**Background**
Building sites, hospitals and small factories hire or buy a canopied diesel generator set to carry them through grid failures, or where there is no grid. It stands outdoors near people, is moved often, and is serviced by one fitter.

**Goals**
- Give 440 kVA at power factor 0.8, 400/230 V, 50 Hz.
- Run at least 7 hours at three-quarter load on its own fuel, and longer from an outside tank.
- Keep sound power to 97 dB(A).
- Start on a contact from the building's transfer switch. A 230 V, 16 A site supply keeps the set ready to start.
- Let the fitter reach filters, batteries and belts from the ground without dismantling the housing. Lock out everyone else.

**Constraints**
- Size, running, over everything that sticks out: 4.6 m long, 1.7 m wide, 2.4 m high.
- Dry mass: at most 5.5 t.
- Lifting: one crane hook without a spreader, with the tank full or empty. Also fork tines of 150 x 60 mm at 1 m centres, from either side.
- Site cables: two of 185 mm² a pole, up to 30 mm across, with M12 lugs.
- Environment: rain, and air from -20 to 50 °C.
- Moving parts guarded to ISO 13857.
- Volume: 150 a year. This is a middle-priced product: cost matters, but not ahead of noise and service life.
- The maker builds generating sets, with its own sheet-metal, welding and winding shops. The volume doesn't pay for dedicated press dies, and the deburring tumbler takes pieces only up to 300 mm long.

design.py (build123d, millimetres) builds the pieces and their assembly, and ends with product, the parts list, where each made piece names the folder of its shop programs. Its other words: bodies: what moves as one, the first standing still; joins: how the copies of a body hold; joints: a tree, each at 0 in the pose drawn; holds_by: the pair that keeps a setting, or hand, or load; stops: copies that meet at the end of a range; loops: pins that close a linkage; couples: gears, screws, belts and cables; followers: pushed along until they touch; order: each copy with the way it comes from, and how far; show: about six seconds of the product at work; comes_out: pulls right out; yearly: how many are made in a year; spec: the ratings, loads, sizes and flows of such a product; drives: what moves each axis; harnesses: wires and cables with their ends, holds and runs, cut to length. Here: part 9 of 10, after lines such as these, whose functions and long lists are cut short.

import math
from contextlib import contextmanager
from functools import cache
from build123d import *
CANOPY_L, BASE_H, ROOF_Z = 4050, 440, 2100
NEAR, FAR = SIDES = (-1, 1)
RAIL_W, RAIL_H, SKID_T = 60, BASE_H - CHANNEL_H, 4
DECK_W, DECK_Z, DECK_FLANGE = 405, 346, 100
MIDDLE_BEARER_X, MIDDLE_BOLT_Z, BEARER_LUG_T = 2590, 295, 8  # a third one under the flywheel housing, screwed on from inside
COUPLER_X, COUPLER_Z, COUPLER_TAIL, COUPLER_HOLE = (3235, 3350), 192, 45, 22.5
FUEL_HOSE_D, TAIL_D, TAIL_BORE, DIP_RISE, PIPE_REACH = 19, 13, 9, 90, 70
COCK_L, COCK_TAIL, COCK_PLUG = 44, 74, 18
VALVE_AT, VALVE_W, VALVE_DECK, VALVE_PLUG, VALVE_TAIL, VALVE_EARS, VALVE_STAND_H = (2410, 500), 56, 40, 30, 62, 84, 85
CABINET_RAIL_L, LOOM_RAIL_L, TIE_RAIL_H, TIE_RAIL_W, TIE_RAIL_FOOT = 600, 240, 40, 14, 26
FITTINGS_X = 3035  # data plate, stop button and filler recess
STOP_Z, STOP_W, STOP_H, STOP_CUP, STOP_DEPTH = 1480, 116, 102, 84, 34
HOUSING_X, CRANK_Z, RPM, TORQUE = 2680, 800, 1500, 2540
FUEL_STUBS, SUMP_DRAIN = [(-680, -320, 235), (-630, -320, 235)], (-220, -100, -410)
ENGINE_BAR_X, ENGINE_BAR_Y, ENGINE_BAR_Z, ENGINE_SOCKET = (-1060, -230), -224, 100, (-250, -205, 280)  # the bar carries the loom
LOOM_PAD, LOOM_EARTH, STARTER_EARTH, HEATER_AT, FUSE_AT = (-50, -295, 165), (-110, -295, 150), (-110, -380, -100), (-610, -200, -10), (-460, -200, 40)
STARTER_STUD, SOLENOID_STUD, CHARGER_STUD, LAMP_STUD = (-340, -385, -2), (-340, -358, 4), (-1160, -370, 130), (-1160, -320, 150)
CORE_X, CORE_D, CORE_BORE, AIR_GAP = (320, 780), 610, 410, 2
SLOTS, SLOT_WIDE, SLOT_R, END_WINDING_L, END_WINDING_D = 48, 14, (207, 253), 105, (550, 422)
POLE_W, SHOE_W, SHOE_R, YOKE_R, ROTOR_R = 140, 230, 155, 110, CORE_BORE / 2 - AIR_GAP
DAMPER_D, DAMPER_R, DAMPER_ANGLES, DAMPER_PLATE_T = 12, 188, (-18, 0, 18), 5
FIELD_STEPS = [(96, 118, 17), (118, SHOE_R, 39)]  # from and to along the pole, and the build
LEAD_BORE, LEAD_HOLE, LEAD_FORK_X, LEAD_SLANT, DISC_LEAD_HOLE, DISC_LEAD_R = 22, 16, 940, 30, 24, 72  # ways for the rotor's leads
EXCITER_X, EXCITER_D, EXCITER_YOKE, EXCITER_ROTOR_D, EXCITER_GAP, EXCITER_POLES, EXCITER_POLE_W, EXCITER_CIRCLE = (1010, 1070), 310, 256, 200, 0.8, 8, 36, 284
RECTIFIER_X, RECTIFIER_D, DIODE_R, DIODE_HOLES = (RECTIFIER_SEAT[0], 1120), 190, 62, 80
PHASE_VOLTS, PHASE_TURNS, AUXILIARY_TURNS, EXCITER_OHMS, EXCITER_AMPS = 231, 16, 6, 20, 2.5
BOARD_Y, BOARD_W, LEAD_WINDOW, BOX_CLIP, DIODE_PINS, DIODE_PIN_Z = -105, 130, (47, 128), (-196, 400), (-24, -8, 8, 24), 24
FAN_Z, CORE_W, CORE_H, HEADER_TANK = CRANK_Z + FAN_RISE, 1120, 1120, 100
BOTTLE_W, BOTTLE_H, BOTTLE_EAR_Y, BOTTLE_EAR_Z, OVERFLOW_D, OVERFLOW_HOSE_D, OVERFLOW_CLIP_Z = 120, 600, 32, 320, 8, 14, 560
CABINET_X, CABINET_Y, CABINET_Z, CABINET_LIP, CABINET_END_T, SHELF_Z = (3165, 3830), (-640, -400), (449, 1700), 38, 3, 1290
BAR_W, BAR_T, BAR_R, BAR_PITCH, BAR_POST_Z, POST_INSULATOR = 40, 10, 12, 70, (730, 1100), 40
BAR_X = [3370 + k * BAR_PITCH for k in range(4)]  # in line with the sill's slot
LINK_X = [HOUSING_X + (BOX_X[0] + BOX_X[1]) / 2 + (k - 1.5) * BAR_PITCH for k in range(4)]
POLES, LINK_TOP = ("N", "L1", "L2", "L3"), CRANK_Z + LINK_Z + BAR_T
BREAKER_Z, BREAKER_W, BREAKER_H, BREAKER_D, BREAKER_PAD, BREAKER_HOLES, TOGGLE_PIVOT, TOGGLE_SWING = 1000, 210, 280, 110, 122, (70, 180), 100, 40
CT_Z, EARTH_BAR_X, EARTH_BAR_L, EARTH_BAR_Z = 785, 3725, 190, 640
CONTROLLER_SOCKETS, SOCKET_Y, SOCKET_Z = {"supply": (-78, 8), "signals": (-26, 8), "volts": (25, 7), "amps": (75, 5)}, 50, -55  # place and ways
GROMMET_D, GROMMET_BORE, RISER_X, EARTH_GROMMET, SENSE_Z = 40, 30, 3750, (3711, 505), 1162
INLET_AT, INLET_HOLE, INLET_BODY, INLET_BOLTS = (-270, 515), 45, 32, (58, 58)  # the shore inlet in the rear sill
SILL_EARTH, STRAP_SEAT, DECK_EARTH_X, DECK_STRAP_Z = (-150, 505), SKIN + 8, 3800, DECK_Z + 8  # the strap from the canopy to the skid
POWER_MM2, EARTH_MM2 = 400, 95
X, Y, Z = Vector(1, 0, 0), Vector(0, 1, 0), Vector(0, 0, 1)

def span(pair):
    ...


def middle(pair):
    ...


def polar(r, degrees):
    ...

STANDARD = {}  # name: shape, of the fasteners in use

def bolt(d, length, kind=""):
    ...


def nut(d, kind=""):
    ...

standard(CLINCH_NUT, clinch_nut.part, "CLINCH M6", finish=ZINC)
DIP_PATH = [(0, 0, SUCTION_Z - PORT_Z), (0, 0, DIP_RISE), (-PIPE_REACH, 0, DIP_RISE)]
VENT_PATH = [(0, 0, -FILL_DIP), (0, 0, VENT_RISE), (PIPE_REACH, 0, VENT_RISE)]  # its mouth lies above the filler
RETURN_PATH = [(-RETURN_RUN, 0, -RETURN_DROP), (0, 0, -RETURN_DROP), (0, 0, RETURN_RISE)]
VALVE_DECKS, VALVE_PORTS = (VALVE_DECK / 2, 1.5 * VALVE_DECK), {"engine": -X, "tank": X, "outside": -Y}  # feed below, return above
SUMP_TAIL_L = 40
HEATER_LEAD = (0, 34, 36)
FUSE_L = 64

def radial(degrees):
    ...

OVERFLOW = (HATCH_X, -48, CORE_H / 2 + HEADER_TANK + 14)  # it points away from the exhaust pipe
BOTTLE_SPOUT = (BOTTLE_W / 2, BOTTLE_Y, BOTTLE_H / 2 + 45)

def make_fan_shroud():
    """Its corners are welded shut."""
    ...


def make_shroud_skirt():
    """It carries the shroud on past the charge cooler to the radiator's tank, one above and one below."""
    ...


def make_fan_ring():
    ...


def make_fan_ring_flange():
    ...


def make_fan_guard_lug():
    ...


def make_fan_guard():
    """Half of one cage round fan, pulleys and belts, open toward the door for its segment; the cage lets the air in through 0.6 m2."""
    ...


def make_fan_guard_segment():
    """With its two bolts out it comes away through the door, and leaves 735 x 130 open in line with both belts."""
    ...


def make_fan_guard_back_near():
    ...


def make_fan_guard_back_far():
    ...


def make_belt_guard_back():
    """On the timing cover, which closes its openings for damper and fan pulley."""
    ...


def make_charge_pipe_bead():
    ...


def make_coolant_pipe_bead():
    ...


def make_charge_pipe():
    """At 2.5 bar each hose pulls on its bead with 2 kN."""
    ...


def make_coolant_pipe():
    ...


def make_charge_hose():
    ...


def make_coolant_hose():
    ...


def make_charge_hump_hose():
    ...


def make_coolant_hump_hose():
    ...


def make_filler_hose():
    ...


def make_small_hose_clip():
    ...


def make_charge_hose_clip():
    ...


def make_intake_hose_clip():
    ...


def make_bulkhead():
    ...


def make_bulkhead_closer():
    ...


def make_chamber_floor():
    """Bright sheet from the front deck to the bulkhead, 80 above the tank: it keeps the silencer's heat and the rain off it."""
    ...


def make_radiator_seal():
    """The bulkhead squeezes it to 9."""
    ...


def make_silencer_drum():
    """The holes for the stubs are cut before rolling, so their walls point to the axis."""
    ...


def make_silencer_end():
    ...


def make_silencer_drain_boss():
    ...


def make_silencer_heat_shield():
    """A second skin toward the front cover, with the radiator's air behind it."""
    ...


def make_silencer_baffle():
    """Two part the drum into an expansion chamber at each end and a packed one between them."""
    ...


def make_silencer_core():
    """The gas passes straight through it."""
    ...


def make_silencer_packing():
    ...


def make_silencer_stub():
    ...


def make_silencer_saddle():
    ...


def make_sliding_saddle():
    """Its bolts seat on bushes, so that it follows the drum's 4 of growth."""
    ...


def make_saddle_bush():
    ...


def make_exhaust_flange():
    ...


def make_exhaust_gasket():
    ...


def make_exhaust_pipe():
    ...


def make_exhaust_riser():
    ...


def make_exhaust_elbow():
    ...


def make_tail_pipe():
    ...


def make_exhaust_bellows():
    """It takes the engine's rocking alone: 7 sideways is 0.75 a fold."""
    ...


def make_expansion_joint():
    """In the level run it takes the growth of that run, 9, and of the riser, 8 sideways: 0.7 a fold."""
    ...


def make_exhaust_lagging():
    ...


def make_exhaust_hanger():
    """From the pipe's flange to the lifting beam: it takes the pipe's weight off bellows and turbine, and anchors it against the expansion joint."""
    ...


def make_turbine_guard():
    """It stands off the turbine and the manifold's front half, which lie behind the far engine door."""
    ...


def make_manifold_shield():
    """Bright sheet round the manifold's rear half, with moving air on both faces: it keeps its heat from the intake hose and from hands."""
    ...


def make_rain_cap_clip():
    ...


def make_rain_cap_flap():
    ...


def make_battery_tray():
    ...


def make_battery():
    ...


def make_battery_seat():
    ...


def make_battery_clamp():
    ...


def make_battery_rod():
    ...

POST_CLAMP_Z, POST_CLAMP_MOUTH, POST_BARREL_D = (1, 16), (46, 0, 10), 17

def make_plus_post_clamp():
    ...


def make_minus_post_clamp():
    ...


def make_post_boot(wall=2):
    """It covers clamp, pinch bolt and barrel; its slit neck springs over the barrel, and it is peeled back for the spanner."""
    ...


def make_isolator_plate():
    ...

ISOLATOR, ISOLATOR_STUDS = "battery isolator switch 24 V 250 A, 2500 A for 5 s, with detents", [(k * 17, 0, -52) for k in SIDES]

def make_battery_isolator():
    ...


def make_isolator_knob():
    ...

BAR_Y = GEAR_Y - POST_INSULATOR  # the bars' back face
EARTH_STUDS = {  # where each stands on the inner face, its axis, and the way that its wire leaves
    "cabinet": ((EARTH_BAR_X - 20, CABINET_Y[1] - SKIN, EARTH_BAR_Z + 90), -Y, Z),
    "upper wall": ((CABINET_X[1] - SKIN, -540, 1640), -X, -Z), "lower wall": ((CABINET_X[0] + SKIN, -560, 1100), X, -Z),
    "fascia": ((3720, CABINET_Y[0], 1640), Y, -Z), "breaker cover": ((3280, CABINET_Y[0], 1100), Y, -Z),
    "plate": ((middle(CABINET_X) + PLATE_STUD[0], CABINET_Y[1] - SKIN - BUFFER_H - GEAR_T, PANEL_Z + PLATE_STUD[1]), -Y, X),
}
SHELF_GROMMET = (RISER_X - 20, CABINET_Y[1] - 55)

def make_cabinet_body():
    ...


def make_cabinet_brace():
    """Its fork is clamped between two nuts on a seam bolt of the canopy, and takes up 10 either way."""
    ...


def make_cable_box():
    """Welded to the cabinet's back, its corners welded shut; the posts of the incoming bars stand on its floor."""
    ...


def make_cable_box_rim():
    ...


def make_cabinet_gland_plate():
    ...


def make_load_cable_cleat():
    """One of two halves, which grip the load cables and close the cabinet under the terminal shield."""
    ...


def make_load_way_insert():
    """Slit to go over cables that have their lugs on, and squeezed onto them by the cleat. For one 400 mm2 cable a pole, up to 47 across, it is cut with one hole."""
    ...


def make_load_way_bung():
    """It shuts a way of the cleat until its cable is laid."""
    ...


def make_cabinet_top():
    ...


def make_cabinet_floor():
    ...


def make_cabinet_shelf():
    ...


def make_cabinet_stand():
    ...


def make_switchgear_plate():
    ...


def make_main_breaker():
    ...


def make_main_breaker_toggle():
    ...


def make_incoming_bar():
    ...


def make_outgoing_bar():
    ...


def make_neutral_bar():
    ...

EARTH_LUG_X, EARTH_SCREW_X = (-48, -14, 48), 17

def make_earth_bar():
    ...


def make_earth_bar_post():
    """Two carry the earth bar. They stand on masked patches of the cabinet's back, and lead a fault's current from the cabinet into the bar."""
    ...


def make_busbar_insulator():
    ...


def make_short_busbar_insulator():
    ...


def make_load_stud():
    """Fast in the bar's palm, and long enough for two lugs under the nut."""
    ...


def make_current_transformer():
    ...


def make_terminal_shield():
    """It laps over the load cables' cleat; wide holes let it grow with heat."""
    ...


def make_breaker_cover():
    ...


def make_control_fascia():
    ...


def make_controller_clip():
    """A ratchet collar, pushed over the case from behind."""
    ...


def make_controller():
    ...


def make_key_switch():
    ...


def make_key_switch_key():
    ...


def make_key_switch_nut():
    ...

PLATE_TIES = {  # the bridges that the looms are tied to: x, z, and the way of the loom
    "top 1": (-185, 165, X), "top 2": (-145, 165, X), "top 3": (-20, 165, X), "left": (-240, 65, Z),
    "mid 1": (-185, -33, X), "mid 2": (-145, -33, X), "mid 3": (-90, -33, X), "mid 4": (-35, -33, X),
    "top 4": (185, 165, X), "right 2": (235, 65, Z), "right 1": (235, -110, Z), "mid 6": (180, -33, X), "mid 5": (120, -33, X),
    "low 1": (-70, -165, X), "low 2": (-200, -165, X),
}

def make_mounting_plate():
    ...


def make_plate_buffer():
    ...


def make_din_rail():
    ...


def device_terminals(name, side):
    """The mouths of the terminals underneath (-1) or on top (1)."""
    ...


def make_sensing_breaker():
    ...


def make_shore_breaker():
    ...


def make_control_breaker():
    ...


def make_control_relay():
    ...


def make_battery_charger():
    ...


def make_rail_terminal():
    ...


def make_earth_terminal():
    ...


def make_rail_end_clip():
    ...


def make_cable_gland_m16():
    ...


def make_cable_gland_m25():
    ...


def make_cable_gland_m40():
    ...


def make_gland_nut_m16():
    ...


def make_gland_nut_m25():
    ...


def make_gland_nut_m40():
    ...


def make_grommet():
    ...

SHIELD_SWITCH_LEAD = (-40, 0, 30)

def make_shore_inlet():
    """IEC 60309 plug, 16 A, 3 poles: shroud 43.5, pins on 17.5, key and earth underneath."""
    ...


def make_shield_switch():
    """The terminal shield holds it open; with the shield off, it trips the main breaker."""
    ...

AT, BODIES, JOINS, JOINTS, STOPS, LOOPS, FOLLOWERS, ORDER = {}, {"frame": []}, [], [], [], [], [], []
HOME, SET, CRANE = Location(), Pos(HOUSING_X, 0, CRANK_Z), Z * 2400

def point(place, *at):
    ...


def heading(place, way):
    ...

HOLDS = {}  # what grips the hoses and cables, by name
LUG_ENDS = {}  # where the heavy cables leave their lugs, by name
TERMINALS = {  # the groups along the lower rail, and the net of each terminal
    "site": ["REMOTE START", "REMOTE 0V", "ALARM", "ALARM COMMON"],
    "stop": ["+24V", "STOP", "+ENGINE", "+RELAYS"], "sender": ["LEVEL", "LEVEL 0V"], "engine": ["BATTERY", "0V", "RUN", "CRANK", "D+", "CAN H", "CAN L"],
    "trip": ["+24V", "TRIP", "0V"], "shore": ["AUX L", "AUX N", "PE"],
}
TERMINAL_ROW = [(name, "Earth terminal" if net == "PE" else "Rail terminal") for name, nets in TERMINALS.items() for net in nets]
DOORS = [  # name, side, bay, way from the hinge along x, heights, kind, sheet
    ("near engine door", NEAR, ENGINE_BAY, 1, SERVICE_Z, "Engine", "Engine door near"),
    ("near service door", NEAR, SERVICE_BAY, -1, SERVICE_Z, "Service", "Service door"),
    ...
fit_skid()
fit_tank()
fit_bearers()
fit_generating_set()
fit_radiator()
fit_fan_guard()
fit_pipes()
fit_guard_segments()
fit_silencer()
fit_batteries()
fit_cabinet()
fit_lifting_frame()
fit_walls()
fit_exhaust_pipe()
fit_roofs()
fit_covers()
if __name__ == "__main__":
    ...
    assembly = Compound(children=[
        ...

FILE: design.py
        *[place * make_fan_shroud() for place in AT["Fan shroud"]],  # Fan shroud
        *[place * make_shroud_skirt() for place in AT["Shroud skirt"]],  # Shroud skirt
        *[place * make_fan_ring() for place in AT["Fan ring"]],  # Fan ring
        *[place * make_fan_ring_flange() for place in AT["Fan ring flange"]],  # Fan ring flange
        *[place * make_fan_guard_lug() for place in AT["Fan guard lug"]],  # Fan guard lug
        *[place * make_fan_guard() for place in AT["Fan guard"]],  # Fan guard
        *[place * make_fan_guard_segment() for place in AT["Fan guard segment"]],  # Fan guard segment
        *[place * make_fan_guard_back_near() for place in AT["Fan guard back near"]],  # Fan guard back near
        *[place * make_fan_guard_back_far() for place in AT["Fan guard back far"]],  # Fan guard back far
        *[place * make_belt_guard_back() for place in AT["Belt guard back"]],  # Belt guard back
        *[place * make_charge_pipe_bead() for place in AT["Charge pipe bead"]],  # Charge pipe bead
        *[place * make_coolant_pipe_bead() for place in AT["Coolant pipe bead"]],  # Coolant pipe bead
        *[place * make_charge_pipe() for place in AT["Charge pipe"]],  # Charge pipe
        *[place * make_coolant_pipe() for place in AT["Coolant pipe"]],  # Coolant pipe
        *[place * make_charge_hose() for place in AT["Charge hose"]],  # Charge hose
        *[place * make_coolant_hose() for place in AT["Coolant hose"]],  # Coolant hose
        *[place * make_charge_hump_hose() for place in AT["Charge hump hose"]],  # Charge hump hose
        *[place * make_coolant_hump_hose() for place in AT["Coolant hump hose"]],  # Coolant hump hose
        *[place * make_filler_hose() for place in AT["Filler hose"]],  # Filler hose
        *[place * make_small_hose_clip() for place in AT["Small hose clip"]],  # Small hose clip
        *[place * make_charge_hose_clip() for place in AT["Charge hose clip"]],  # Charge hose clip
        *[place * make_intake_hose_clip() for place in AT["Intake hose clip"]],  # Intake hose clip
        *[place * make_bulkhead() for place in AT["Bulkhead"]],  # Bulkhead
        *[place * make_bulkhead_closer() for place in AT["Bulkhead closer"]],  # Bulkhead closer
        *[place * make_chamber_floor() for place in AT["Chamber floor"]],  # Chamber floor
        *[place * make_radiator_seal() for place in AT["Radiator seal"]],  # Radiator seal
        *[place * make_silencer_drum() for place in AT["Silencer drum"]],  # Silencer drum
        *[place * make_silencer_end() for place in AT["Silencer end"]],  # Silencer end
        *[place * make_silencer_drain_boss() for place in AT["Silencer drain boss"]],  # Silencer drain boss
        *[place * make_silencer_heat_shield() for place in AT["Silencer heat shield"]],  # Silencer heat shield
        *[place * make_silencer_baffle() for place in AT["Silencer baffle"]],  # Silencer baffle
        *[place * make_silencer_core() for place in AT["Silencer core"]],  # Silencer core
        *[place * make_silencer_packing() for place in AT["Silencer packing"]],  # Silencer packing
        *[place * make_silencer_stub() for place in AT["Silencer stub"]],  # Silencer stub
        *[place * make_silencer_saddle() for place in AT["Silencer saddle"]],  # Silencer saddle
        *[place * make_sliding_saddle() for place in AT["Sliding saddle"]],  # Sliding saddle
        *[place * make_saddle_bush() for place in AT["Saddle bush"]],  # Saddle bush
        *[place * make_exhaust_flange() for place in AT["Exhaust flange"]],  # Exhaust flange
        *[place * make_exhaust_gasket() for place in AT["Exhaust gasket"]],  # Exhaust gasket
        *[place * make_exhaust_pipe() for place in AT["Exhaust pipe"]],  # Exhaust pipe
        *[place * make_exhaust_riser() for place in AT["Exhaust riser"]],  # Exhaust riser
        *[place * make_exhaust_elbow() for place in AT["Exhaust elbow"]],  # Exhaust elbow
        *[place * make_tail_pipe() for place in AT["Tail pipe"]],  # Tail pipe
        *[place * make_exhaust_bellows() for place in AT["Exhaust bellows"]],  # Exhaust bellows
        *[place * make_expansion_joint() for place in AT["Expansion joint"]],  # Expansion joint
        *[place * make_exhaust_lagging() for place in AT["Exhaust lagging"]],  # Exhaust lagging
        *[place * make_exhaust_hanger() for place in AT["Exhaust hanger"]],  # Exhaust hanger
        *[place * make_turbine_guard() for place in AT["Turbine guard"]],  # Turbine guard
        *[place * make_manifold_shield() for place in AT["Manifold shield"]],  # Manifold shield
        *[place * make_rain_cap_clip() for place in AT["Rain cap clip"]],  # Rain cap clip
        *[place * make_rain_cap_flap() for place in AT["Rain cap flap"]],  # Rain cap flap
        *[place * make_battery_tray() for place in AT["Battery tray"]],  # Battery tray
        *[place * make_battery() for place in AT["Battery"]],  # Battery
        *[place * make_battery_seat() for place in AT["Battery seat"]],  # Battery seat
        *[place * make_battery_clamp() for place in AT["Battery clamp"]],  # Battery clamp
        *[place * make_battery_rod() for place in AT["Battery rod"]],  # Battery rod
        *[place * make_plus_post_clamp() for place in AT["Plus post clamp"]],  # Plus post clamp
        *[place * make_minus_post_clamp() for place in AT["Minus post clamp"]],  # Minus post clamp
        *[place * make_post_boot() for place in AT["Post boot"]],  # Post boot
        *[place * make_isolator_plate() for place in AT["Isolator plate"]],  # Isolator plate
        *[place * make_battery_isolator() for place in AT["Battery isolator"]],  # Battery isolator
        *[place * make_isolator_knob() for place in AT["Isolator knob"]],  # Isolator knob
        *[place * make_cabinet_body() for place in AT["Cabinet body"]],  # Cabinet body
        *[place * make_cabinet_brace() for place in AT["Cabinet brace"]],  # Cabinet brace
        *[place * make_cable_box() for place in AT["Cable box"]],  # Cable box
        *[place * make_cable_box_rim() for place in AT["Cable box rim"]],  # Cable box rim
        *[place * make_cabinet_gland_plate() for place in AT["Cabinet gland plate"]],  # Cabinet gland plate
        *[place * make_load_cable_cleat() for place in AT["Load cable cleat"]],  # Load cable cleat
        *[place * make_load_way_insert() for place in AT["Load way insert"]],  # Load way insert
        *[place * make_load_way_bung() for place in AT["Load way bung"]],  # Load way bung
        *[place * make_cabinet_top() for place in AT["Cabinet top"]],  # Cabinet top
        *[place * make_cabinet_floor() for place in AT["Cabinet floor"]],  # Cabinet floor
        *[place * make_cabinet_shelf() for place in AT["Cabinet shelf"]],  # Cabinet shelf
        *[place * make_cabinet_stand() for place in AT["Cabinet stand"]],  # Cabinet stand
        *[place * make_switchgear_plate() for place in AT["Switchgear plate"]],  # Switchgear plate
        *[place * make_main_breaker() for place in AT["Main breaker"]],  # Main breaker
        *[place * make_main_breaker_toggle() for place in AT["Main breaker toggle"]],  # Main breaker toggle
        *[place * make_incoming_bar() for place in AT["Incoming bar"]],  # Incoming bar
        *[place * make_outgoing_bar() for place in AT["Outgoing bar"]],  # Outgoing bar
        *[place * make_neutral_bar() for place in AT["Neutral bar"]],  # Neutral bar
        *[place * make_earth_bar() for place in AT["Earth bar"]],  # Earth bar
        *[place * make_earth_bar_post() for place in AT["Earth bar post"]],  # Earth bar post
        *[place * make_busbar_insulator() for place in AT["Busbar insulator"]],  # Busbar insulator
        *[place * make_short_busbar_insulator() for place in AT["Short busbar insulator"]],  # Short busbar insulator
        *[place * make_load_stud() for place in AT["Load stud"]],  # Load stud
        *[place * make_current_transformer() for place in AT["Current transformer"]],  # Current transformer
        *[place * make_terminal_shield() for place in AT["Terminal shield"]],  # Terminal shield
        *[place * make_breaker_cover() for place in AT["Breaker cover"]],  # Breaker cover
        *[place * make_control_fascia() for place in AT["Control fascia"]],  # Control fascia
        *[place * make_controller_clip() for place in AT["Controller clip"]],  # Controller clip
        *[place * make_controller() for place in AT["Controller"]],  # Controller
        *[place * make_key_switch() for place in AT["Key switch"]],  # Key switch
        *[place * make_key_switch_key() for place in AT["Key switch key"]],  # Key switch key
        *[place * make_key_switch_nut() for place in AT["Key switch nut"]],  # Key switch nut
        *[place * make_mounting_plate() for place in AT["Mounting plate"]],  # Mounting plate
        *[place * make_plate_buffer() for place in AT["Plate buffer"]],  # Plate buffer
        *[place * make_din_rail() for place in AT["DIN rail"]],  # DIN rail
        *[place * make_sensing_breaker() for place in AT["Sensing breaker"]],  # Sensing breaker
        *[place * make_shore_breaker() for place in AT["Shore breaker"]],  # Shore breaker
        *[place * make_control_breaker() for place in AT["Control breaker"]],  # Control breaker
        *[place * make_control_relay() for place in AT["Control relay"]],  # Control relay
        *[place * make_battery_charger() for place in AT["Battery charger"]],  # Battery charger
        *[place * make_rail_terminal() for place in AT["Rail terminal"]],  # Rail terminal
        *[place * make_earth_terminal() for place in AT["Earth terminal"]],  # Earth terminal
        *[place * make_rail_end_clip() for place in AT["Rail end clip"]],  # Rail end clip
        *[place * make_cable_gland_m16() for place in AT["Cable gland M16"]],  # Cable gland M16
        *[place * make_cable_gland_m25() for place in AT["Cable gland M25"]],  # Cable gland M25
        *[place * make_cable_gland_m40() for place in AT["Cable gland M40"]],  # Cable gland M40
        *[place * make_gland_nut_m16() for place in AT["Gland nut M16"]],  # Gland nut M16
        *[place * make_gland_nut_m25() for place in AT["Gland nut M25"]],  # Gland nut M25
        *[place * make_gland_nut_m40() for place in AT["Gland nut M40"]],  # Gland nut M40
        *[place * make_grommet() for place in AT["Grommet"]],  # Grommet
        *[place * make_shore_inlet() for place in AT["Shore inlet"]],  # Shore inlet
        *[place * make_shield_switch() for place in AT["Shield switch"]],  # Shield switch
        *[place * STANDARD["Button screw M4x8, thread lock"] for place in AT["Button screw M4x8, thread lock"]],  # Button screw M4x8, thread lock
        *[place * STANDARD["Button screw M6x10, thread lock"] for place in AT["Button screw M6x10, thread lock"]],  # Button screw M6x10, thread lock
        *[place * STANDARD["Button screw M6x12"] for place in AT["Button screw M6x12"]],  # Button screw M6x12
        *[place * STANDARD["Cap screw M12x25, thread lock"] for place in AT["Cap screw M12x25, thread lock"]],  # Cap screw M12x25, thread lock
        *[place * STANDARD["Cap screw M16x40, thread lock"] for place in AT["Cap screw M16x40, thread lock"]],  # Cap screw M16x40, thread lock
        *[place * STANDARD["Cap screw M6x16, thread lock"] for place in AT["Cap screw M6x16, thread lock"]],  # Cap screw M6x16, thread lock
        *[place * STANDARD["Cap screw M6x45, stainless"] for place in AT["Cap screw M6x45, stainless"]],  # Cap screw M6x45, stainless
        *[place * STANDARD["Cap screw M8x80, thread lock"] for place in AT["Cap screw M8x80, thread lock"]],  # Cap screw M8x80, thread lock
        *[place * STANDARD["Clinch nut M6"] for place in AT["Clinch nut M6"]],  # Clinch nut M6
        *[place * STANDARD["Contact nut M12"] for place in AT["Contact nut M12"]],  # Contact nut M12
        *[place * STANDARD["Flange bolt M10x25, thread lock"] for place in AT["Flange bolt M10x25, thread lock"]],  # Flange bolt M10x25, thread lock
        *[place * STANDARD["Flange bolt M10x40"] for place in AT["Flange bolt M10x40"]],  # Flange bolt M10x40
        *[place * STANDARD["Flange bolt M10x90"] for place in AT["Flange bolt M10x90"]],  # Flange bolt M10x90

        *[place * STANDARD["Flange bolt M12x20"] for place in AT["Flange bolt M12x20"]],  # Flange bolt M12x20
        *[place * STANDARD["Flange bolt M12x30"] for place in AT["Flange bolt M12x30"]],  # Flange bolt M12x30
        *[place * STANDARD["Flange bolt M12x35"] for place in AT["Flange bolt M12x35"]],  # Flange bolt M12x35
        *[place * STANDARD["Flange bolt M12x45, stainless"] for place in AT["Flange bolt M12x45, stainless"]],  # Flange bolt M12x45, stainless
        *[place * STANDARD["Flange bolt M16x40"] for place in AT["Flange bolt M16x40"]],  # Flange bolt M16x40
        *[place * STANDARD["Flange bolt M5x10"] for place in AT["Flange bolt M5x10"]],  # Flange bolt M5x10
        *[place * STANDARD["Flange bolt M6x12"] for place in AT["Flange bolt M6x12"]],  # Flange bolt M6x12
        *[place * STANDARD["Flange bolt M6x16"] for place in AT["Flange bolt M6x16"]],  # Flange bolt M6x16
        *[place * STANDARD["Flange bolt M8x12"] for place in AT["Flange bolt M8x12"]],  # Flange bolt M8x12
        *[place * STANDARD["Flange bolt M8x120"] for place in AT["Flange bolt M8x120"]],  # Flange bolt M8x120
        *[place * STANDARD["Flange bolt M8x16"] for place in AT["Flange bolt M8x16"]],  # Flange bolt M8x16
        *[place * STANDARD["Flange bolt M8x20"] for place in AT["Flange bolt M8x20"]],  # Flange bolt M8x20
        *[place * STANDARD["Flange bolt M8x90, thread lock"] for place in AT["Flange bolt M8x90, thread lock"]],  # Flange bolt M8x90, thread lock
        *[place * STANDARD["Flange nut M12, stainless"] for place in AT["Flange nut M12, stainless"]],  # Flange nut M12, stainless
        *[place * STANDARD["Flange nut M5"] for place in AT["Flange nut M5"]],  # Flange nut M5
        *[place * STANDARD["Flange nut M6"] for place in AT["Flange nut M6"]],  # Flange nut M6
        *[place * STANDARD["Flange nut M8"] for place in AT["Flange nut M8"]],  # Flange nut M8
        *[place * STANDARD["Flanged button screw M6x12"] for place in AT["Flanged button screw M6x12"]],  # Flanged button screw M6x12
        *[place * STANDARD["Hex bolt M12x25, thread lock"] for place in AT["Hex bolt M12x25, thread lock"]],  # Hex bolt M12x25, thread lock
        *[place * STANDARD["Rivet 3x3"] for place in AT["Rivet 3x3"]],  # Rivet 3x3
        *[place * STANDARD["Rivet 8x7"] for place in AT["Rivet 8x7"]],  # Rivet 8x7
        *[place * STANDARD["Contact bolt M12x30"] for place in AT["Contact bolt M12x30"]],  # Contact bolt M12x30
        *[place * STANDARD["Flange bolt M8x30"] for place in AT["Flange bolt M8x30"]],  # Flange bolt M8x30
        *[place * STANDARD["Button screw M5x12"] for place in AT["Button screw M5x12"]],  # Button screw M5x12
    ])

# ================================================================ hoses and wiring
# Supplies and loads
# - 400 V 635 A from the stator's star: 400 mm2 leads, links, 400 mm2 cables, incoming bars, main breaker, outgoing bars, M12 lug bolts.
#   The cables stand in loops between two gland plates, and so take the set's rocking on its mounts.
# - 87 V from the stator's auxiliary winding feeds the regulator board through a 5 A fuse; it drives the eight exciter coils in series with 50 V 2.5 A.
#   It senses 230 V at the links L3 and N, through a 100 mA fuse and its own transformer.
# - The exciter's armature feeds two turning diode modules, and these the four field coils in series with 60 A, through the shaft.
# - 24 V from two batteries in series, through the isolator: starter, 600 A for seconds, on 70 mm2; charging alternator, 90 A, on 25 mm2.
# - From the starter's stud, a 20 A fuse and 4 mm2 feed two 10 A breakers: one for key switch, controller and shunt trip, one for the engine.
# - The controller works the run, crank and trip relays, talks to the engine's unit by CAN, and reads level sender, bars and transformers.
# - One contact of the stop button opens the controller's stop input, the other the feed of the run and crank relays.
# - The building's transfer switch starts the set by a contact across the site terminals, and reads a volt-free alarm contact there.
# - The shield switch lies across the trip relay's contact.
# - 230 V 10 A from the shore inlet, through its breaker, to battery charger (120 W) and coolant heater (1500 W).
# - Earth: neutral bar, earth bar, alternator's frame and skid on 95 mm2; cabinet by the earth bar's two steel posts; canopy on 16 mm2;
#   mounting plate, fascia, breaker cover and shore earth on 2.5 mm2.
CUT_LIST = {  # the free lengths of each harness, in the order of its runs
    "Tank supply": [370], "Outside supply": [425, 380, 130, 970], "Engine supply": [375, 140, 270, 880], "Tank return": [370], "Outside return": [405, 415, 130, 930],
    "Engine return": [365, 140, 270, 875], "Oil drain": [425, 130, 1050], "Coolant overflow": [790, 230], "Pole link 1": [130], "Pole link 2": [130],
    "Pole link 3": [130], "Field lead 1": [490], "Armature leads 1": [120], "Field lead 2": [435], "Armature leads 2": [120], "Exciter link 1": [80],
    "Exciter link 2": [80], "Exciter link 3": [80], "Exciter link 4": [80], "Exciter link 5": [80], "Exciter link 6": [80], "Exciter link 7": [80],
    "Regulator": [120, 110, 205, 85, 110, 105, 80, 80, 85, 65, 300, 70], "Stator lead N": [395], "Power cable N": [66, 720, 66], "Stator lead L1": [340],
    "Power cable L1": [66, 720, 66], "Stator lead L2": [315], "Power cable L2": [66, 720, 66], "Stator lead L3": [310], "Power cable L3": [66, 720, 66],
    "Neutral earth link": [395], "Frame earth": [570], "Fascia earth": [350], "Breaker cover earth": [350], "Skid earth": [520], "Canopy earth": [400],
    "Battery plus": [195], "Starter feed": [355], "Battery link": [223], "Battery minus": [405],
    "Control": [105, 130, 42, 130, 130, 42, 57, 57, 95, 100, 80, 95, 105, 80, 80, 90, 90, 100, 110, 70, 90, 63, 230, 235, 235, 120],
    "Switchgear": [135, 130, 185, 235, 165, 165, 95, 110, 62, 135, 100, 85, 90, 270, 245, 250, 220, 52, 75, 75, 75, 110, 110, 110, 110, 260, 255, 73, 70, 70, 140, 385, 305, 215, 205, 160, 115],
    "Engine loom": [100, 135, 150, 150, 445, 114, 320, 305, 145, 135, 145, 280, 250, 235, 205, 185, 260, 205, 215, 290, 250],
    "Level sender": [375, 220, 165, 165, 165, 440, 135, 485, 135, 235], "Stop button": [375, 195, 75, 90], "Fuel drain": [350], "Tank vent": [235],
    "Coolant drain": [285],
}
HARNESSES = []


def place_of(copy):
    name, _, number = copy.rpartition("-")
    return AT[name][int(number) - 1]


def end_on(copy, by, at, out, row=None, **more):
    """The end of a wire or hose, given in the frame of the copy."""
    place = place_of(copy)
    return {"on": copy, "by": by, "at": point(place, at), "out": heading(place, out).normalized(), **({"row": heading(place, row)} if row else {}), **more}


def ring_under(fastener, d, at, out, up):
    """A ring terminal on the nearest bolt or nut of this name."""
    number, _ = min(enumerate(AT[fastener], 1), key=lambda row: (row[1].position - at).length)
    return {"on": f"{fastener}-{number}", "by": f"ring M{d}", "at": at, "out": out, "row": up}


def terminal_row(side, *devices, ways=None):
    """Ferrules in the terminals on top of rail devices (1) or under them (-1), numbered from the left."""
    mouths = [point(place_of(copy), at) for copy in devices for at in device_terminals(copy.rpartition("-")[0], side)][:ways]
    return {"on": devices[len(devices) // 2], "by": "ferrule", "at": (mouths[0] + mouths[-1]) / 2, "out": Z * side, "row": X,
            "pins": {str(k): at for k, at in enumerate(mouths, 1)}}


def terminal_group(name, side):
    kinds = [kind for _, kind in TERMINAL_ROW]
    return terminal_row(side, *[f"{kind}-{kinds[:k].count(kind)}" for k, (group_name, kind) in enumerate(TERMINAL_ROW, 1) if group_name == name])


def stud_ring(name):
    at, way, out = EARTH_STUDS[name]
    return ring_under(nut(6), 6, Vector(at) + way * 6, out, way)


def crimped_in_place(lug, bar):
    """The lug goes on once the cable is through its gland."""
    return LUG_ENDS[lug] | {"on": bar, "drawn": LUG_ENDS[lug]["on"], "by": "ring M12", "mm2": POWER_MM2, "fitted_in_place": True}


def controller_plug(name):
    x, ways = CONTROLLER_SOCKETS[name]
    return end_on("Controller-1", f"pluggable 5.08 {ways}", (x, SOCKET_Y, SOCKET_Z), Y, X, keyed="coding pins")


def rail_tie(rail, x, side, d):
    """A tie round a rail and what lies beside it (-1, 1) or on it (0)."""
    y, z = (side * (d + TIE_RAIL_W + 1) / 2, SKID_T / 2) if side else (0, SKID_T + (d + 1) / 2)
    return {"tie": rail, "at": point(place_of(rail), x, y, TIE_RAIL_H + z), "along": heading(place_of(rail), X)}


def plate_ties(*names):
    plate = "Mounting plate-1"
    return {name: {"tie": plate, "at": point(place_of(plate), x, -8 if name.startswith("low") else -7, z), "along": way} for name, (x, z, way) in PLATE_TIES.items() if name in names}


def harness(name, after, ends, holds, runs, **conductors):
    """A run lists ends, holds and points; one with a cover is a pair of that list and the cover."""
    lengths, laid = iter(CUT_LIST.get(name, ())), []
    for run in runs:
        steps, cover = run if isinstance(run, tuple) else (run, None)
        via = [item for step in steps[:-1] for item in ([step, next(lengths, 0)] if isinstance(step, str) else [step])] + steps[-1:]
        laid.append({"via": via, "cover": cover} if cover else via)
    HARNESSES.append({"name": name, "after": after, "ends": ends, "holds": holds, "runs": laid, **conductors})


def single(name, after, first, *way, **conductors):
    """One run from end a to end b, by way of holds and points."""
    holds = {f"h{k}": step for k, step in enumerate(way[:-1], 1) if isinstance(step, dict)}
    run = ["a", *(f"h{k}" if isinstance(step, dict) else step for k, step in enumerate(way[:-1], 1)), "b"]
    harness(name, after, {"a": first, "b": way[-1]}, holds, [run], **conductors)


def hose(name, after, *way, kind="NBR fuel and oil hose", d=FUEL_HOSE_D):
    single(name, after, *way, cables=[{"kind": kind, "d": d, "from": "a", "to": "b"}])


def lead(name, after, net, size, amps, *way):
    single(name, after, *way, wires=[[net, "a.1", "b.1", size, amps]])


def chain(net, size, amps, *pins):
    return [[net, a, b, size, amps] for a, b in zip(pins, pins[1:])]


def lay_hoses():
    def tail(copy, at, out):
        return end_on(copy, "fitting", Vector(at) + Plane(at, z_dir=out).x_dir * 2.2, out)

    def ties(rail, side, *places):
        return [rail_tie(rail, x, side, FUEL_HOSE_D) for x in places]

    tank_pipes = tail("Dip pipe-1", DIP_PATH[-1], -X), tail("Return pipe-1", RETURN_PATH[-1], Z)
    for name, k, deck, stub, x, tank_pipe in zip(("supply", "return"), SIDES, VALVE_DECKS, FUEL_STUBS, COUPLER_X[::-1], tank_pipes):
        valve = {port: tail("Fuel valve body-1", Z * deck + way * VALVE_TAIL, way) for port, way in VALVE_PORTS.items()}
        hose(f"Tank {name}", "Mount shim-2", valve["tank"], tank_pipe)
        hose(f"Outside {name}", "Mount shim-2", valve["outside"], *ties("Hose rail-5", -k, 60), *ties("Hose rail-3", int(k == NEAR), 50, 180),
             (3190, 50 - 15 * k, 305), (3235, -15 * k, 240), (x, -400, COUPLER_Z), tail(f"Fuel {name} coupler-1", Z * -COUPLER_TAIL, -Z))
        hose(f"Engine {name}", "@fuel tank", valve["engine"], *ties("Hose rail-1", k, 50, 190), *ties("Hose rail-2", k, 190),
             tail("Engine-1", stub, -Z) | {"after": "@engine and alternator"})
    hose("Oil drain", "@engine and alternator", tail("Drain tail-1", Z * SUMP_TAIL_L, Z), (MIDDLE_BEARER_X, -110, DECK_Z + 40), *ties("Hose rail-4", NEAR, 50, 180),
         (3185, -120, 295), (3270, -70, 230), (3300, 100, 140), tail("Drain coupler-1", Z * -COUPLER_TAIL, -Z))
    hose("Fuel drain", "@fuel tank", tail("Drain cock body-1", Z * COCK_TAIL, Z), tail("Drain coupler-2", Z * -COUPLER_TAIL, -Z))
    hose("Tank vent", "@far wall", tail("Vent pipe-1", VENT_PATH[-1], X), tail("Tank breather-1", Z * -COUPLER_TAIL, -Z))
    hose("Coolant drain", "@far wall", tail("Drain tail-2", Z * SUMP_TAIL_L, Z), tail("Coolant drain coupler-1", Z * -COUPLER_TAIL, -Z), kind="EPDM coolant hose")
    hose("Coolant overflow", "Radiator seal-1", end_on("Radiator-1", "fitting", OVERFLOW, -Y), (1095, -565, FAN_Z + 720), HOLDS["overflow"],
         end_on("Expansion bottle-1", "fitting", BOTTLE_SPOUT, Z), kind="EPDM coolant hose", d=OVERFLOW_HOSE_D)


def wire_rotor():
    def coil(number, y, z=middle(FIELD_STEPS[1]), step=1):
        return end_on(f"Field coil-{number}", "lead", (CORE_X[1] + DAMPER_PLATE_T + FIELD_STEPS[step][2], y, z), X)

    size = "10 mm2 silicone"
    for k, (a, b) in enumerate(((4, 1), (1, 2), (2, 3)), 1):
        lead(f"Pole link {k}", "Coil wedge-4", f"POLE {k}", f"{size} white", 60, coil(a, -POLE_W / 2), coil(b, POLE_W / 2))
    for number, (k, net, colour, start) in enumerate(((NEAR, "FIELD+", "red", coil(3, 50, 107, 0)), (FAR, "FIELD-", "black", coil(4, 0, 107, 0))), 1):
        module, (field_pin, *phase_pins) = f"Diode module-{number}", [(x, -10, DIODE_PIN_Z) for x in DIODE_PINS]
        bore = [point(SET, LEAD_FORK_X + x, k * y, 0) for x, y in (polar(105, 180 - LEAD_SLANT), polar(40, 180 - LEAD_SLANT), (20, 5), (200, 5))]
        lead(f"Field lead {number}", "Diode module-2", net, f"{size} {colour}", 60, start, *bore, end_on(module, "screw", field_pin, -Y))
        ends = {"a": end_on("Exciter rotor winding-1", "lead", (EXCITER_X[1] + 30, -k * DISC_LEAD_R, 0), X, Z, pitch=5),
                "b": end_on(module, "screw", phase_pins[1], -Y, X, pitch=span(DIODE_PINS))}
        harness(f"Armature leads {number}", "Diode module-2", ends, {}, [(["a", point(SET, RECTIFIER_X[1] + 14, -k * DISC_LEAD_R, 0), "b"], "sleeve")],
                wires=[[f"EXCITER {phase}", f"a.{pin}", f"b.{pin}", "4 mm2 silicone white", 35] for pin, phase in enumerate("UVW", 1)])


def wire_alternator():
    def coil(number, side, way):
        return end_on(f"Exciter field coil-{number}", "lead", (middle(EXCITER_X) + way * (span(EXCITER_X) / 2 + 14), side * 15, 115), X * way)

    size = "1 mm2 silicone"
    for k in range(1, EXCITER_POLES):
        lead(f"Exciter link {k}", "Exciter field coil-1", f"EXCITER POLE {k}", f"{size} white", EXCITER_AMPS, coil(k + 1, -1, 1), coil((k + 1) % EXCITER_POLES + 1, 1, 1))
    rise = radial(120)
    harness("Regulator", "P-clip 6-1",
            {**{name: {"board": "Regulator board-1", "ref": ref} for name, ref in (("supply", "J1"), ("field", "J2"), ("sense", "J3"))},
             "first": coil(1, -1, -1), "last": coil(2, 1, -1),
             "auxiliary": end_on("Stator winding-1", "lead", X * (CORE_X[1] + 45) + rise * END_WINDING_D[0] / 2, rise, X, pitch=4),
             "N": end_on("Terminal link-1", "ring M6", Z * BAR_T, X, Z), "L3": end_on("Terminal link-4", "ring M6", Z * BAR_T, X, Z)},
            {"clip": HOLDS["terminal box"], "coils": {"at": point(SET, X * 960 + radial(116) * 200), "along": radial(116) - X},
             "window": {"at": point(SET, X * 845 + rise * 350), "along": rise},
             "board": {"at": (3530, -150, 1285), "along": Y}, "links": {"at": (3505, -105, 1250), "along": Y}},
            [["first", "coils"], ["last", "coils"], (["coils", *(point(SET, X * x + rise * r) for x, r in ((925, 245), (898, 280), (860, 305))), "window"], "sleeve"),
             (["auxiliary", "window"], "sleeve"), ["window", "clip"], ["clip", "board"], ["board", "field"], ["board", "supply"], ["board", "sense"],
             ["links", "board"], ["N", (3325, -58, 1250), (3470, -52, 1255), "links"], ["L3", "links"]],
            wires=[["F+", "field.1", "first.1", f"{size} red", EXCITER_AMPS], ["F-", "field.2", "last.1", f"{size} black", EXCITER_AMPS],
                   *([f"Z{pin}", f"supply.{pin}", f"auxiliary.{pin}", f"{size} {colour}", EXCITER_AMPS] for pin, colour in ((1, "orange"), (2, "violet"))),
                   ["L3", "sense.1", "L3.1", f"{size} grey", 0.1], ["N", "sense.2", "N.1", f"{size} blue", 0.1]])
    for pole, x, y, colour in zip(POLES, LINK_X, (75, 110, 145, 180), ("blue", "brown", "black", "grey")):
        crown = (CORE_X[1] + 70, y, math.sqrt((END_WINDING_D[0] / 2) ** 2 - y ** 2))
        size, start, end = f"{POWER_MM2} mm2 silicone {colour}", HOLDS[f"{pole} box gland"], HOLDS[f"{pole} cabinet gland"]
        lead(f"Stator lead {pole}", "@terminal board", pole, size, 635, end_on("Stator winding-1", "lead", crown, Vector(x - HOUSING_X - crown[0], 60, 400)), LUG_ENDS[f"{pole} in"])
        seats = {"out": f"Terminal link-{POLES.index(pole) + 1}", "bar": "Neutral bar-1" if pole == "N" else f"Incoming bar-{POLES.index(pole)}"}
        first, last = (crimped_in_place(f"{pole} {way}", seat) for way, seat in seats.items())
        lead(f"Power cable {pole}", "@cabinet", pole, size, 635, first, start, (start["at"] + end["at"]) / 2 + Z * 300, end, last)
    for name, a, *way, b in (("Neutral earth link", "star point", (3470, -416, 468), (3610, -416, 475), "link"),
                             ("Frame earth", "earth bar", (EARTH_GROMMET[0], CABINET_Y[1], EARTH_GROMMET[1]), "near frame"), ("Skid earth", "far frame", (3500, 560, 380), "skid")):
        lead(name, "@cabinet", "PE", f"{EARTH_MM2} mm2 flex green-yellow", 0, LUG_ENDS[a], *way, LUG_ENDS[b])
    lead("Canopy earth", "Rear mullion-1", "PE", "16 mm2 flex green-yellow", 0,
         ring_under(bolt(8, 30), 8, Vector(CANOPY_L - STRAP_SEAT, *SILL_EARTH), (Y + Z).normalized(), -X), (3980, -70, 530),
         ring_under(bolt(8, 30), 8, Vector(DECK_EARTH_X, 0, DECK_STRAP_Z), X, Z))


def wire_batteries():
    def post(name):
        return end_on(name, "lead", POST_CLAMP_MOUTH, X)

    def isolator(k, out):
        return end_on("Battery isolator-1", "ring M10", ISOLATOR_STUDS[k], out, -Z)

    for name, net, colour, *way in (("Battery plus", "BATTERY POST", "red", post("Plus post clamp-1"), isolator(0, -X)),
                                    ("Starter feed", "STARTER", "red", isolator(1, X), (2495, -420, 700), end_on("Starter-1", "ring M10", STARTER_STUD, -Y - Z, -X)),
                                    ("Battery link", "12V", "black", post("Minus post clamp-1"), post("Plus post clamp-2")),
                                    ("Battery minus", "0V", "black", post("Minus post clamp-2"), ring_under(bolt(12, 20), 12, point(SET, STARTER_EARTH), (X - Z).normalized(), -Y))):
        lead(name, "Minus post clamp-2", net, f"70 mm2 flex {colour}", 90, *way)


def wire_control_gear():
    devices = {"Q3": "Control breaker-1", "Q4": "Control breaker-2", "K1": "Control relay-1", "K2": "Control relay-2", "K3": "Control relay-3"}
    ends = {f"{name} {where}": terminal_row(side, copy) for name, copy in devices.items() for where, side in zip(("low", "top"), SIDES)}
    ends |= {name: terminal_group(name, 1) for name in ("site", "stop", "sender", "engine", "trip")} | {name: controller_plug(name) for name in ("supply", "signals")}
    ends |= {"charger": terminal_row(1, "Battery charger-1", ways=2), "key": end_on("Key switch-1", "ferrule", Z * -45, -Z, Y, pitch=8)}
    red, black, signal = "1.5 mm2 red", "1.5 mm2 black", "0.75 mm2"
    harness("Control", "@control gear", ends, plate_ties("top 1", "top 2", "top 3", "left", "mid 1", "mid 2", "mid 3", "mid 4"),
            [["charger", "top 3", "top 2", "top 1", "left", "mid 1", "mid 2", "mid 3", "mid 4", "trip"],
             *([f"{row} {1 + (name[0] == 'K')}", f"{name} {where}"] for name in devices for row, where in (("top", "top"), ("mid", "low"))),
             ["mid 3", "stop"], ["mid 3", "sender"], ["mid 4", "engine"], (["mid 1", "key"], "spiral"), (["mid 2", "supply"], "spiral"), (["mid 3", "signals"], "twisted"),
             ["mid 2", "site"]],
            wires=[*chain("BATTERY", "4 mm2 red", 12, "engine.1", "Q4 top.1", "Q3 top.1", "charger.1"), *chain("+KEY", red, 2, "Q3 low.1", "key.1"),
                   *chain("+24V", red, 2, "supply.2", "key.2", "stop.1", "trip.1", "K3 top.1"),
                   *chain("0V", black, 5, "charger.2", "engine.2", "trip.3", "K3 low.2", "K2 low.2", "K1 low.2", "supply.1"),
                   *chain("STOP", red, 0.2, "stop.2", "supply.3"), *chain("+ENGINE", red, 8, "Q4 low.1", "stop.3"), *chain("+RELAYS", red, 8, "stop.4", "K1 top.1", "K2 top.1"),
                   *chain("RUN", "1.5 mm2 orange", 6, "K1 top.2", "engine.3"), *chain("CRANK", "1.5 mm2 white", 2, "K2 top.2", "engine.4"),
                   *chain("TRIP", "1.5 mm2 violet", 1, "K3 top.2", "trip.2"),
                   *([f"K{k} COIL", f"supply.{pin}", f"K{k} low.1", f"{signal} grey", 0.1] for k, pin in ((1, 4), (2, 5), (3, 7))),
                   *chain("D+", f"{signal} brown", 0.2, "supply.6", "engine.5"),
                   *chain("LEVEL", f"{signal} white", 0.02, "signals.1", "sender.1"), *chain("LEVEL 0V", f"{signal} brown", 0.02, "signals.2", "sender.2"),
                   *chain("CAN H", f"{signal} yellow", 0.05, "signals.3", "engine.6"), *chain("CAN L", f"{signal} green", 0.05, "signals.4", "engine.7"),
                   *([net, f"signals.{k + 4}", f"site.{k}", f"{signal} violet", 0.5] for k, net in enumerate(TERMINALS["site"], 1))])


def wire_switchgear():
    bars, phases = ["Neutral bar-1", *(f"Incoming bar-{k}" for k in (1, 2, 3))], list(enumerate(("brown", "black", "grey"), 1))
    ends = {pole: end_on(bar, "ring M6", (0, BAR_Y - BAR_T, SENSE_Z), Z, -Y) for pole, bar in zip(POLES, bars)}
    ends |= {f"T{k}": end_on(f"Current transformer-{k}", "ferrule", (0, 42, 0), -Z, X, pitch=12) for k, _ in phases}
    ends |= {f"{name} {where}": terminal_row(side, copy) for name, copy in (("Q1", "Sensing breaker-1"), ("Q2", "Shore breaker-1")) for where, side in zip(("low", "top"), SIDES)}
    ends |= {"charger": terminal_row(-1, "Battery charger-1"), "shore": terminal_group("shore", 1), "trip": terminal_group("trip", -1),
             "volts": controller_plug("volts"), "amps": controller_plug("amps"), "shunt": end_on("Main breaker-1", "ferrule", (BREAKER_W / 2, 40, 60), X, Y, pitch=6),
             "inlet": end_on("Shore inlet-1", "ferrule", Z * -INLET_BODY, -Z, X, pitch=8), "shield": end_on("Shield switch-1", "ferrule", SHIELD_SWITCH_LEAD, -X, Z, pitch=5),
             "earth bar": end_on("Earth bar-1", "ring M6", X * EARTH_SCREW_X, Z, -Y),
             "cabinet": stud_ring("cabinet"), "plate": stud_ring("plate")}
    holds = plate_ties("top 4", "right 2", "right 1", "mid 6", "mid 5") | {"gland": HOLDS["shore gland"]}
    holds |= {f"riser {k}": rail_tie("Cabinet rail-1", x, 0, 13) for k, x in enumerate((110, 270, 430), 1)}
    holds |= {f"bar {k}": rail_tie("Cabinet rail-2", x, 0, 6) for k, x in enumerate((225, 295, 365, 435, 485))}
    holds |= {f"fork {k}": {"at": (BAR_X[k] + 45, BAR_Y - 50, CT_Z - 45), "along": X} for k in (2, 3)}
    wire, earth = "1.5 mm2 600 V", "2.5 mm2 green-yellow"
    harness("Switchgear", "@control gear", ends, holds,
            [["Q2 top", "top 4", "right 2", "right 1"], (["right 1", (*SHELF_GROMMET, SHELF_Z), "riser 1", "riser 2", "riser 3"], "spiral"), ["top 4", "Q1 top"],
             ["right 1", "mid 6", "mid 5", "charger"], ["mid 6", "Q1 low"], ["mid 5", "Q2 low"], ["mid 5", "shore"], ["right 1", (3640, -440, 1325), "trip"],
             (["mid 5", "volts"], "spiral"), (["mid 6", "amps"], "spiral"),
             (["riser 1", "bar 4"], "spiral"), ["bar 4", "bar 3", "bar 2", "bar 1", "bar 0"], *([f"bar {k}", pole] for k, pole in enumerate(POLES)), ["riser 1", "shunt"],
             (["riser 3", "fork 3", "fork 2"], "spiral"), ["fork 3", "T3"], ["fork 2", "T2"], ["fork 2", "T1"],
             (["riser 3", "gland", "inlet"], "conduit 10"), *(["riser 3", name] for name in ("shield", "earth bar", "cabinet")), ["right 1", "plate"]],
            wires=[*([f"L{k}", f"L{k}.1", f"Q1 top.{k}", f"{wire} {colour}", 0.1] for k, colour in phases), *chain("N", f"{wire} blue", 0.1, "N.1", "volts.7"),
                   *([f"SENSE {k}", f"Q1 low.{k}", f"volts.{2 * k - 1}", f"{wire} {colour}", 0.1] for k, colour in phases),
                   *([f"CT {k}", f"T{k}.1", f"amps.{k}", f"{wire} {colour}", 4] for k, colour in phases), *chain("CT COMMON", f"{wire} white", 4, "T1.2", "T2.2", "T3.2", "amps.4"),
                   *chain("SHORE L", f"{wire} brown", 7.2, "inlet.1", "Q2 top.1"), *chain("SHORE N", f"{wire} blue", 7.2, "inlet.2", "Q2 top.2"),
                   *chain("AUX L", f"{wire} brown", 6.5, "charger.1", "Q2 low.1", "shore.1"), *chain("AUX N", f"{wire} blue", 6.5, "charger.2", "Q2 low.2", "shore.2"),
                   *chain("PE", earth, 0, "inlet.3", "cabinet.1", "earth bar.1", "plate.1", "shore.3", "charger.3"), *chain("+24V", f"{wire} red", 1, "trip.1", "shield.1"),
                   *chain("TRIP", f"{wire} violet", 1, "trip.2", "shunt.1", "shield.2"), *chain("0V", f"{wire} black", 1, "trip.3", "shunt.2")])
    for cover, stud in (("fascia", "upper wall"), ("breaker cover", "lower wall")):
        lead(f"{cover.capitalize()} earth", "@cabinet", "PE", "2.5 mm2 flex green-yellow", 0, stud_ring(stud), stud_ring(cover))


def wire_engine():
    ends = {"engine": terminal_group("engine", -1), "shore": terminal_group("shore", -1), "unit": end_on("Engine-1", "Deutsch 12", ENGINE_SOCKET, X, Z),
            "block": end_on("Engine-1", "ring M6", LOOM_EARTH, -X, -Y), "heater": end_on("Coolant heater-1", "lead", HEATER_LEAD, Y),
            "30": end_on("Starter-1", "ring M10", Vector(STARTER_STUD) - X * 3, Z, -X), "50": end_on("Starter-1", "ring M5", SOLENOID_STUD, Z, -X),
            "B+": end_on("Charging alternator-1", "ring M8", CHARGER_STUD, -Z, X), "D+": end_on("Charging alternator-1", "ring M5", LAMP_STUD, Y, X),
            **{name: end_on("Panel fuse-1", "lead", (k * FUSE_L / 2, -24, 20), X * k) for name, k in zip(("fuse in", "fuse out"), SIDES)}}
    holds = plate_ties("low 1", "low 2") | {"gland": HOLDS["engine gland"], "housing": HOLDS["flywheel housing"]}
    holds |= {f"barrel {k}": rail_tie("Loom rail-1", x, 0, 15) for k, x in enumerate((150, 40), 1)}
    holds |= {f"bar {k}": {"tie": "Engine-1", "at": point(SET, x, ENGINE_BAR_Y, ENGINE_BAR_Z + 12), "along": X} for k, x in enumerate((-290, -430, -560, -700, -975), 1)}
    harness("Engine loom", "@cabinet", ends, holds,
            [["engine", "low 1", "low 2", "gland"], ["shore", "low 1"], (["gland", "barrel 1", "barrel 2", "housing", "bar 1", "bar 2", "bar 3", "bar 4", "bar 5"], "braid"),
             (["housing", "unit"], "braid"), ["bar 1", "block"], ["bar 1", "50"], ["bar 1", "fuse out"], ["bar 2", "30"], ["bar 3", "fuse in"], ["bar 2", "heater"],
             ["bar 5", "B+"], ["bar 5", "D+"]],
            wires=[*chain("STARTER", "25 mm2 silicone red", 90, "30.1", "B+.1"), *chain("STARTER", "4 mm2 red", 12, "30.1", "fuse in.1"),
                   *chain("BATTERY", "4 mm2 red", 12, "fuse out.1", "engine.1"), *chain("0V", "4 mm2 black", 6, "block.1", "engine.2"),
                   *chain("0V", "1.5 mm2 black", 6, "block.1", "unit.2"), *chain("RUN", "1.5 mm2 orange", 6, "engine.3", "unit.1"),
                   *chain("CRANK", "1.5 mm2 white", 2, "engine.4", "50.1"), *chain("D+", "0.75 mm2 brown", 0.2, "engine.5", "D+.1")],
            cables=[{"kind": "2x0.5 screened cable", "d": 5.5, "from": "engine", "to": "unit", "cores": [["CAN H", "6", "3", "yellow", 0.05], ["CAN L", "7", "4", "green", 0.05]]},
                    {"kind": "3x1.5 cable", "d": 7.5, "from": "shore", "to": "heater",
                     "cores": [["AUX L", "1", "1", "brown", 6.5], ["AUX N", "2", "2", "blue", 6.5], ["PE", "3", "3", "green-yellow", 0]]}])
    single("Level sender", "@cabinet", terminal_group("sender", -1), HOLDS["sender gland"], *(rail_tie("Cabinet rail-3", x, 0, 8) for x in (60, 220, 380, 540)),
           *(rail_tie(f"Sender rail-{k}", x, 0, 8) for k in (2, 1) for x in (180, 50)), end_on("Level sender-1", "lead", Z * 24, Z),
           cables=[{"kind": "2x1 rubber cable", "d": 7.8, "from": "a", "to": "b", "cores": [["LEVEL", "1", "1", "white", 0.02], ["LEVEL 0V", "2", "2", "brown", 0.02]]}])
    contacts = {name: end_on("Stop button contacts-1", "ferrule", (0, 19 * k, -39), Y * k, X, pitch=10, after="@near wall") for name, k in zip(("low", "top"), SIDES)}
    harness("Stop button", "@cabinet", {"stop": terminal_group("stop", -1), **contacts},
            {"gland": HOLDS["stop gland"], "fork": {"at": (FITTINGS_X + 20, -610, STOP_Z - 10), "along": Y}},
            [(["stop", "gland", "fork"], "sleeve"), ["fork", "low"], ["fork", "top"]],
            wires=[[net, f"stop.{k}", pin, "1.5 mm2 red", amps] for k, (net, pin, amps) in enumerate(zip(TERMINALS["stop"], ("top.1", "low.1", "top.2", "low.2"), (0.2, 0.2, 8, 8)), 1)])


lay_hoses()
wire_rotor()
wire_alternator()
wire_batteries()
wire_control_gear()
wire_switchgear()
wire_engine()

SHOWN_DOORS = [row[0] for row in DOORS if row[1] == NEAR]

product = {
    "name": "Canopied diesel generator set, 440 kVA",
    "yearly": 150,
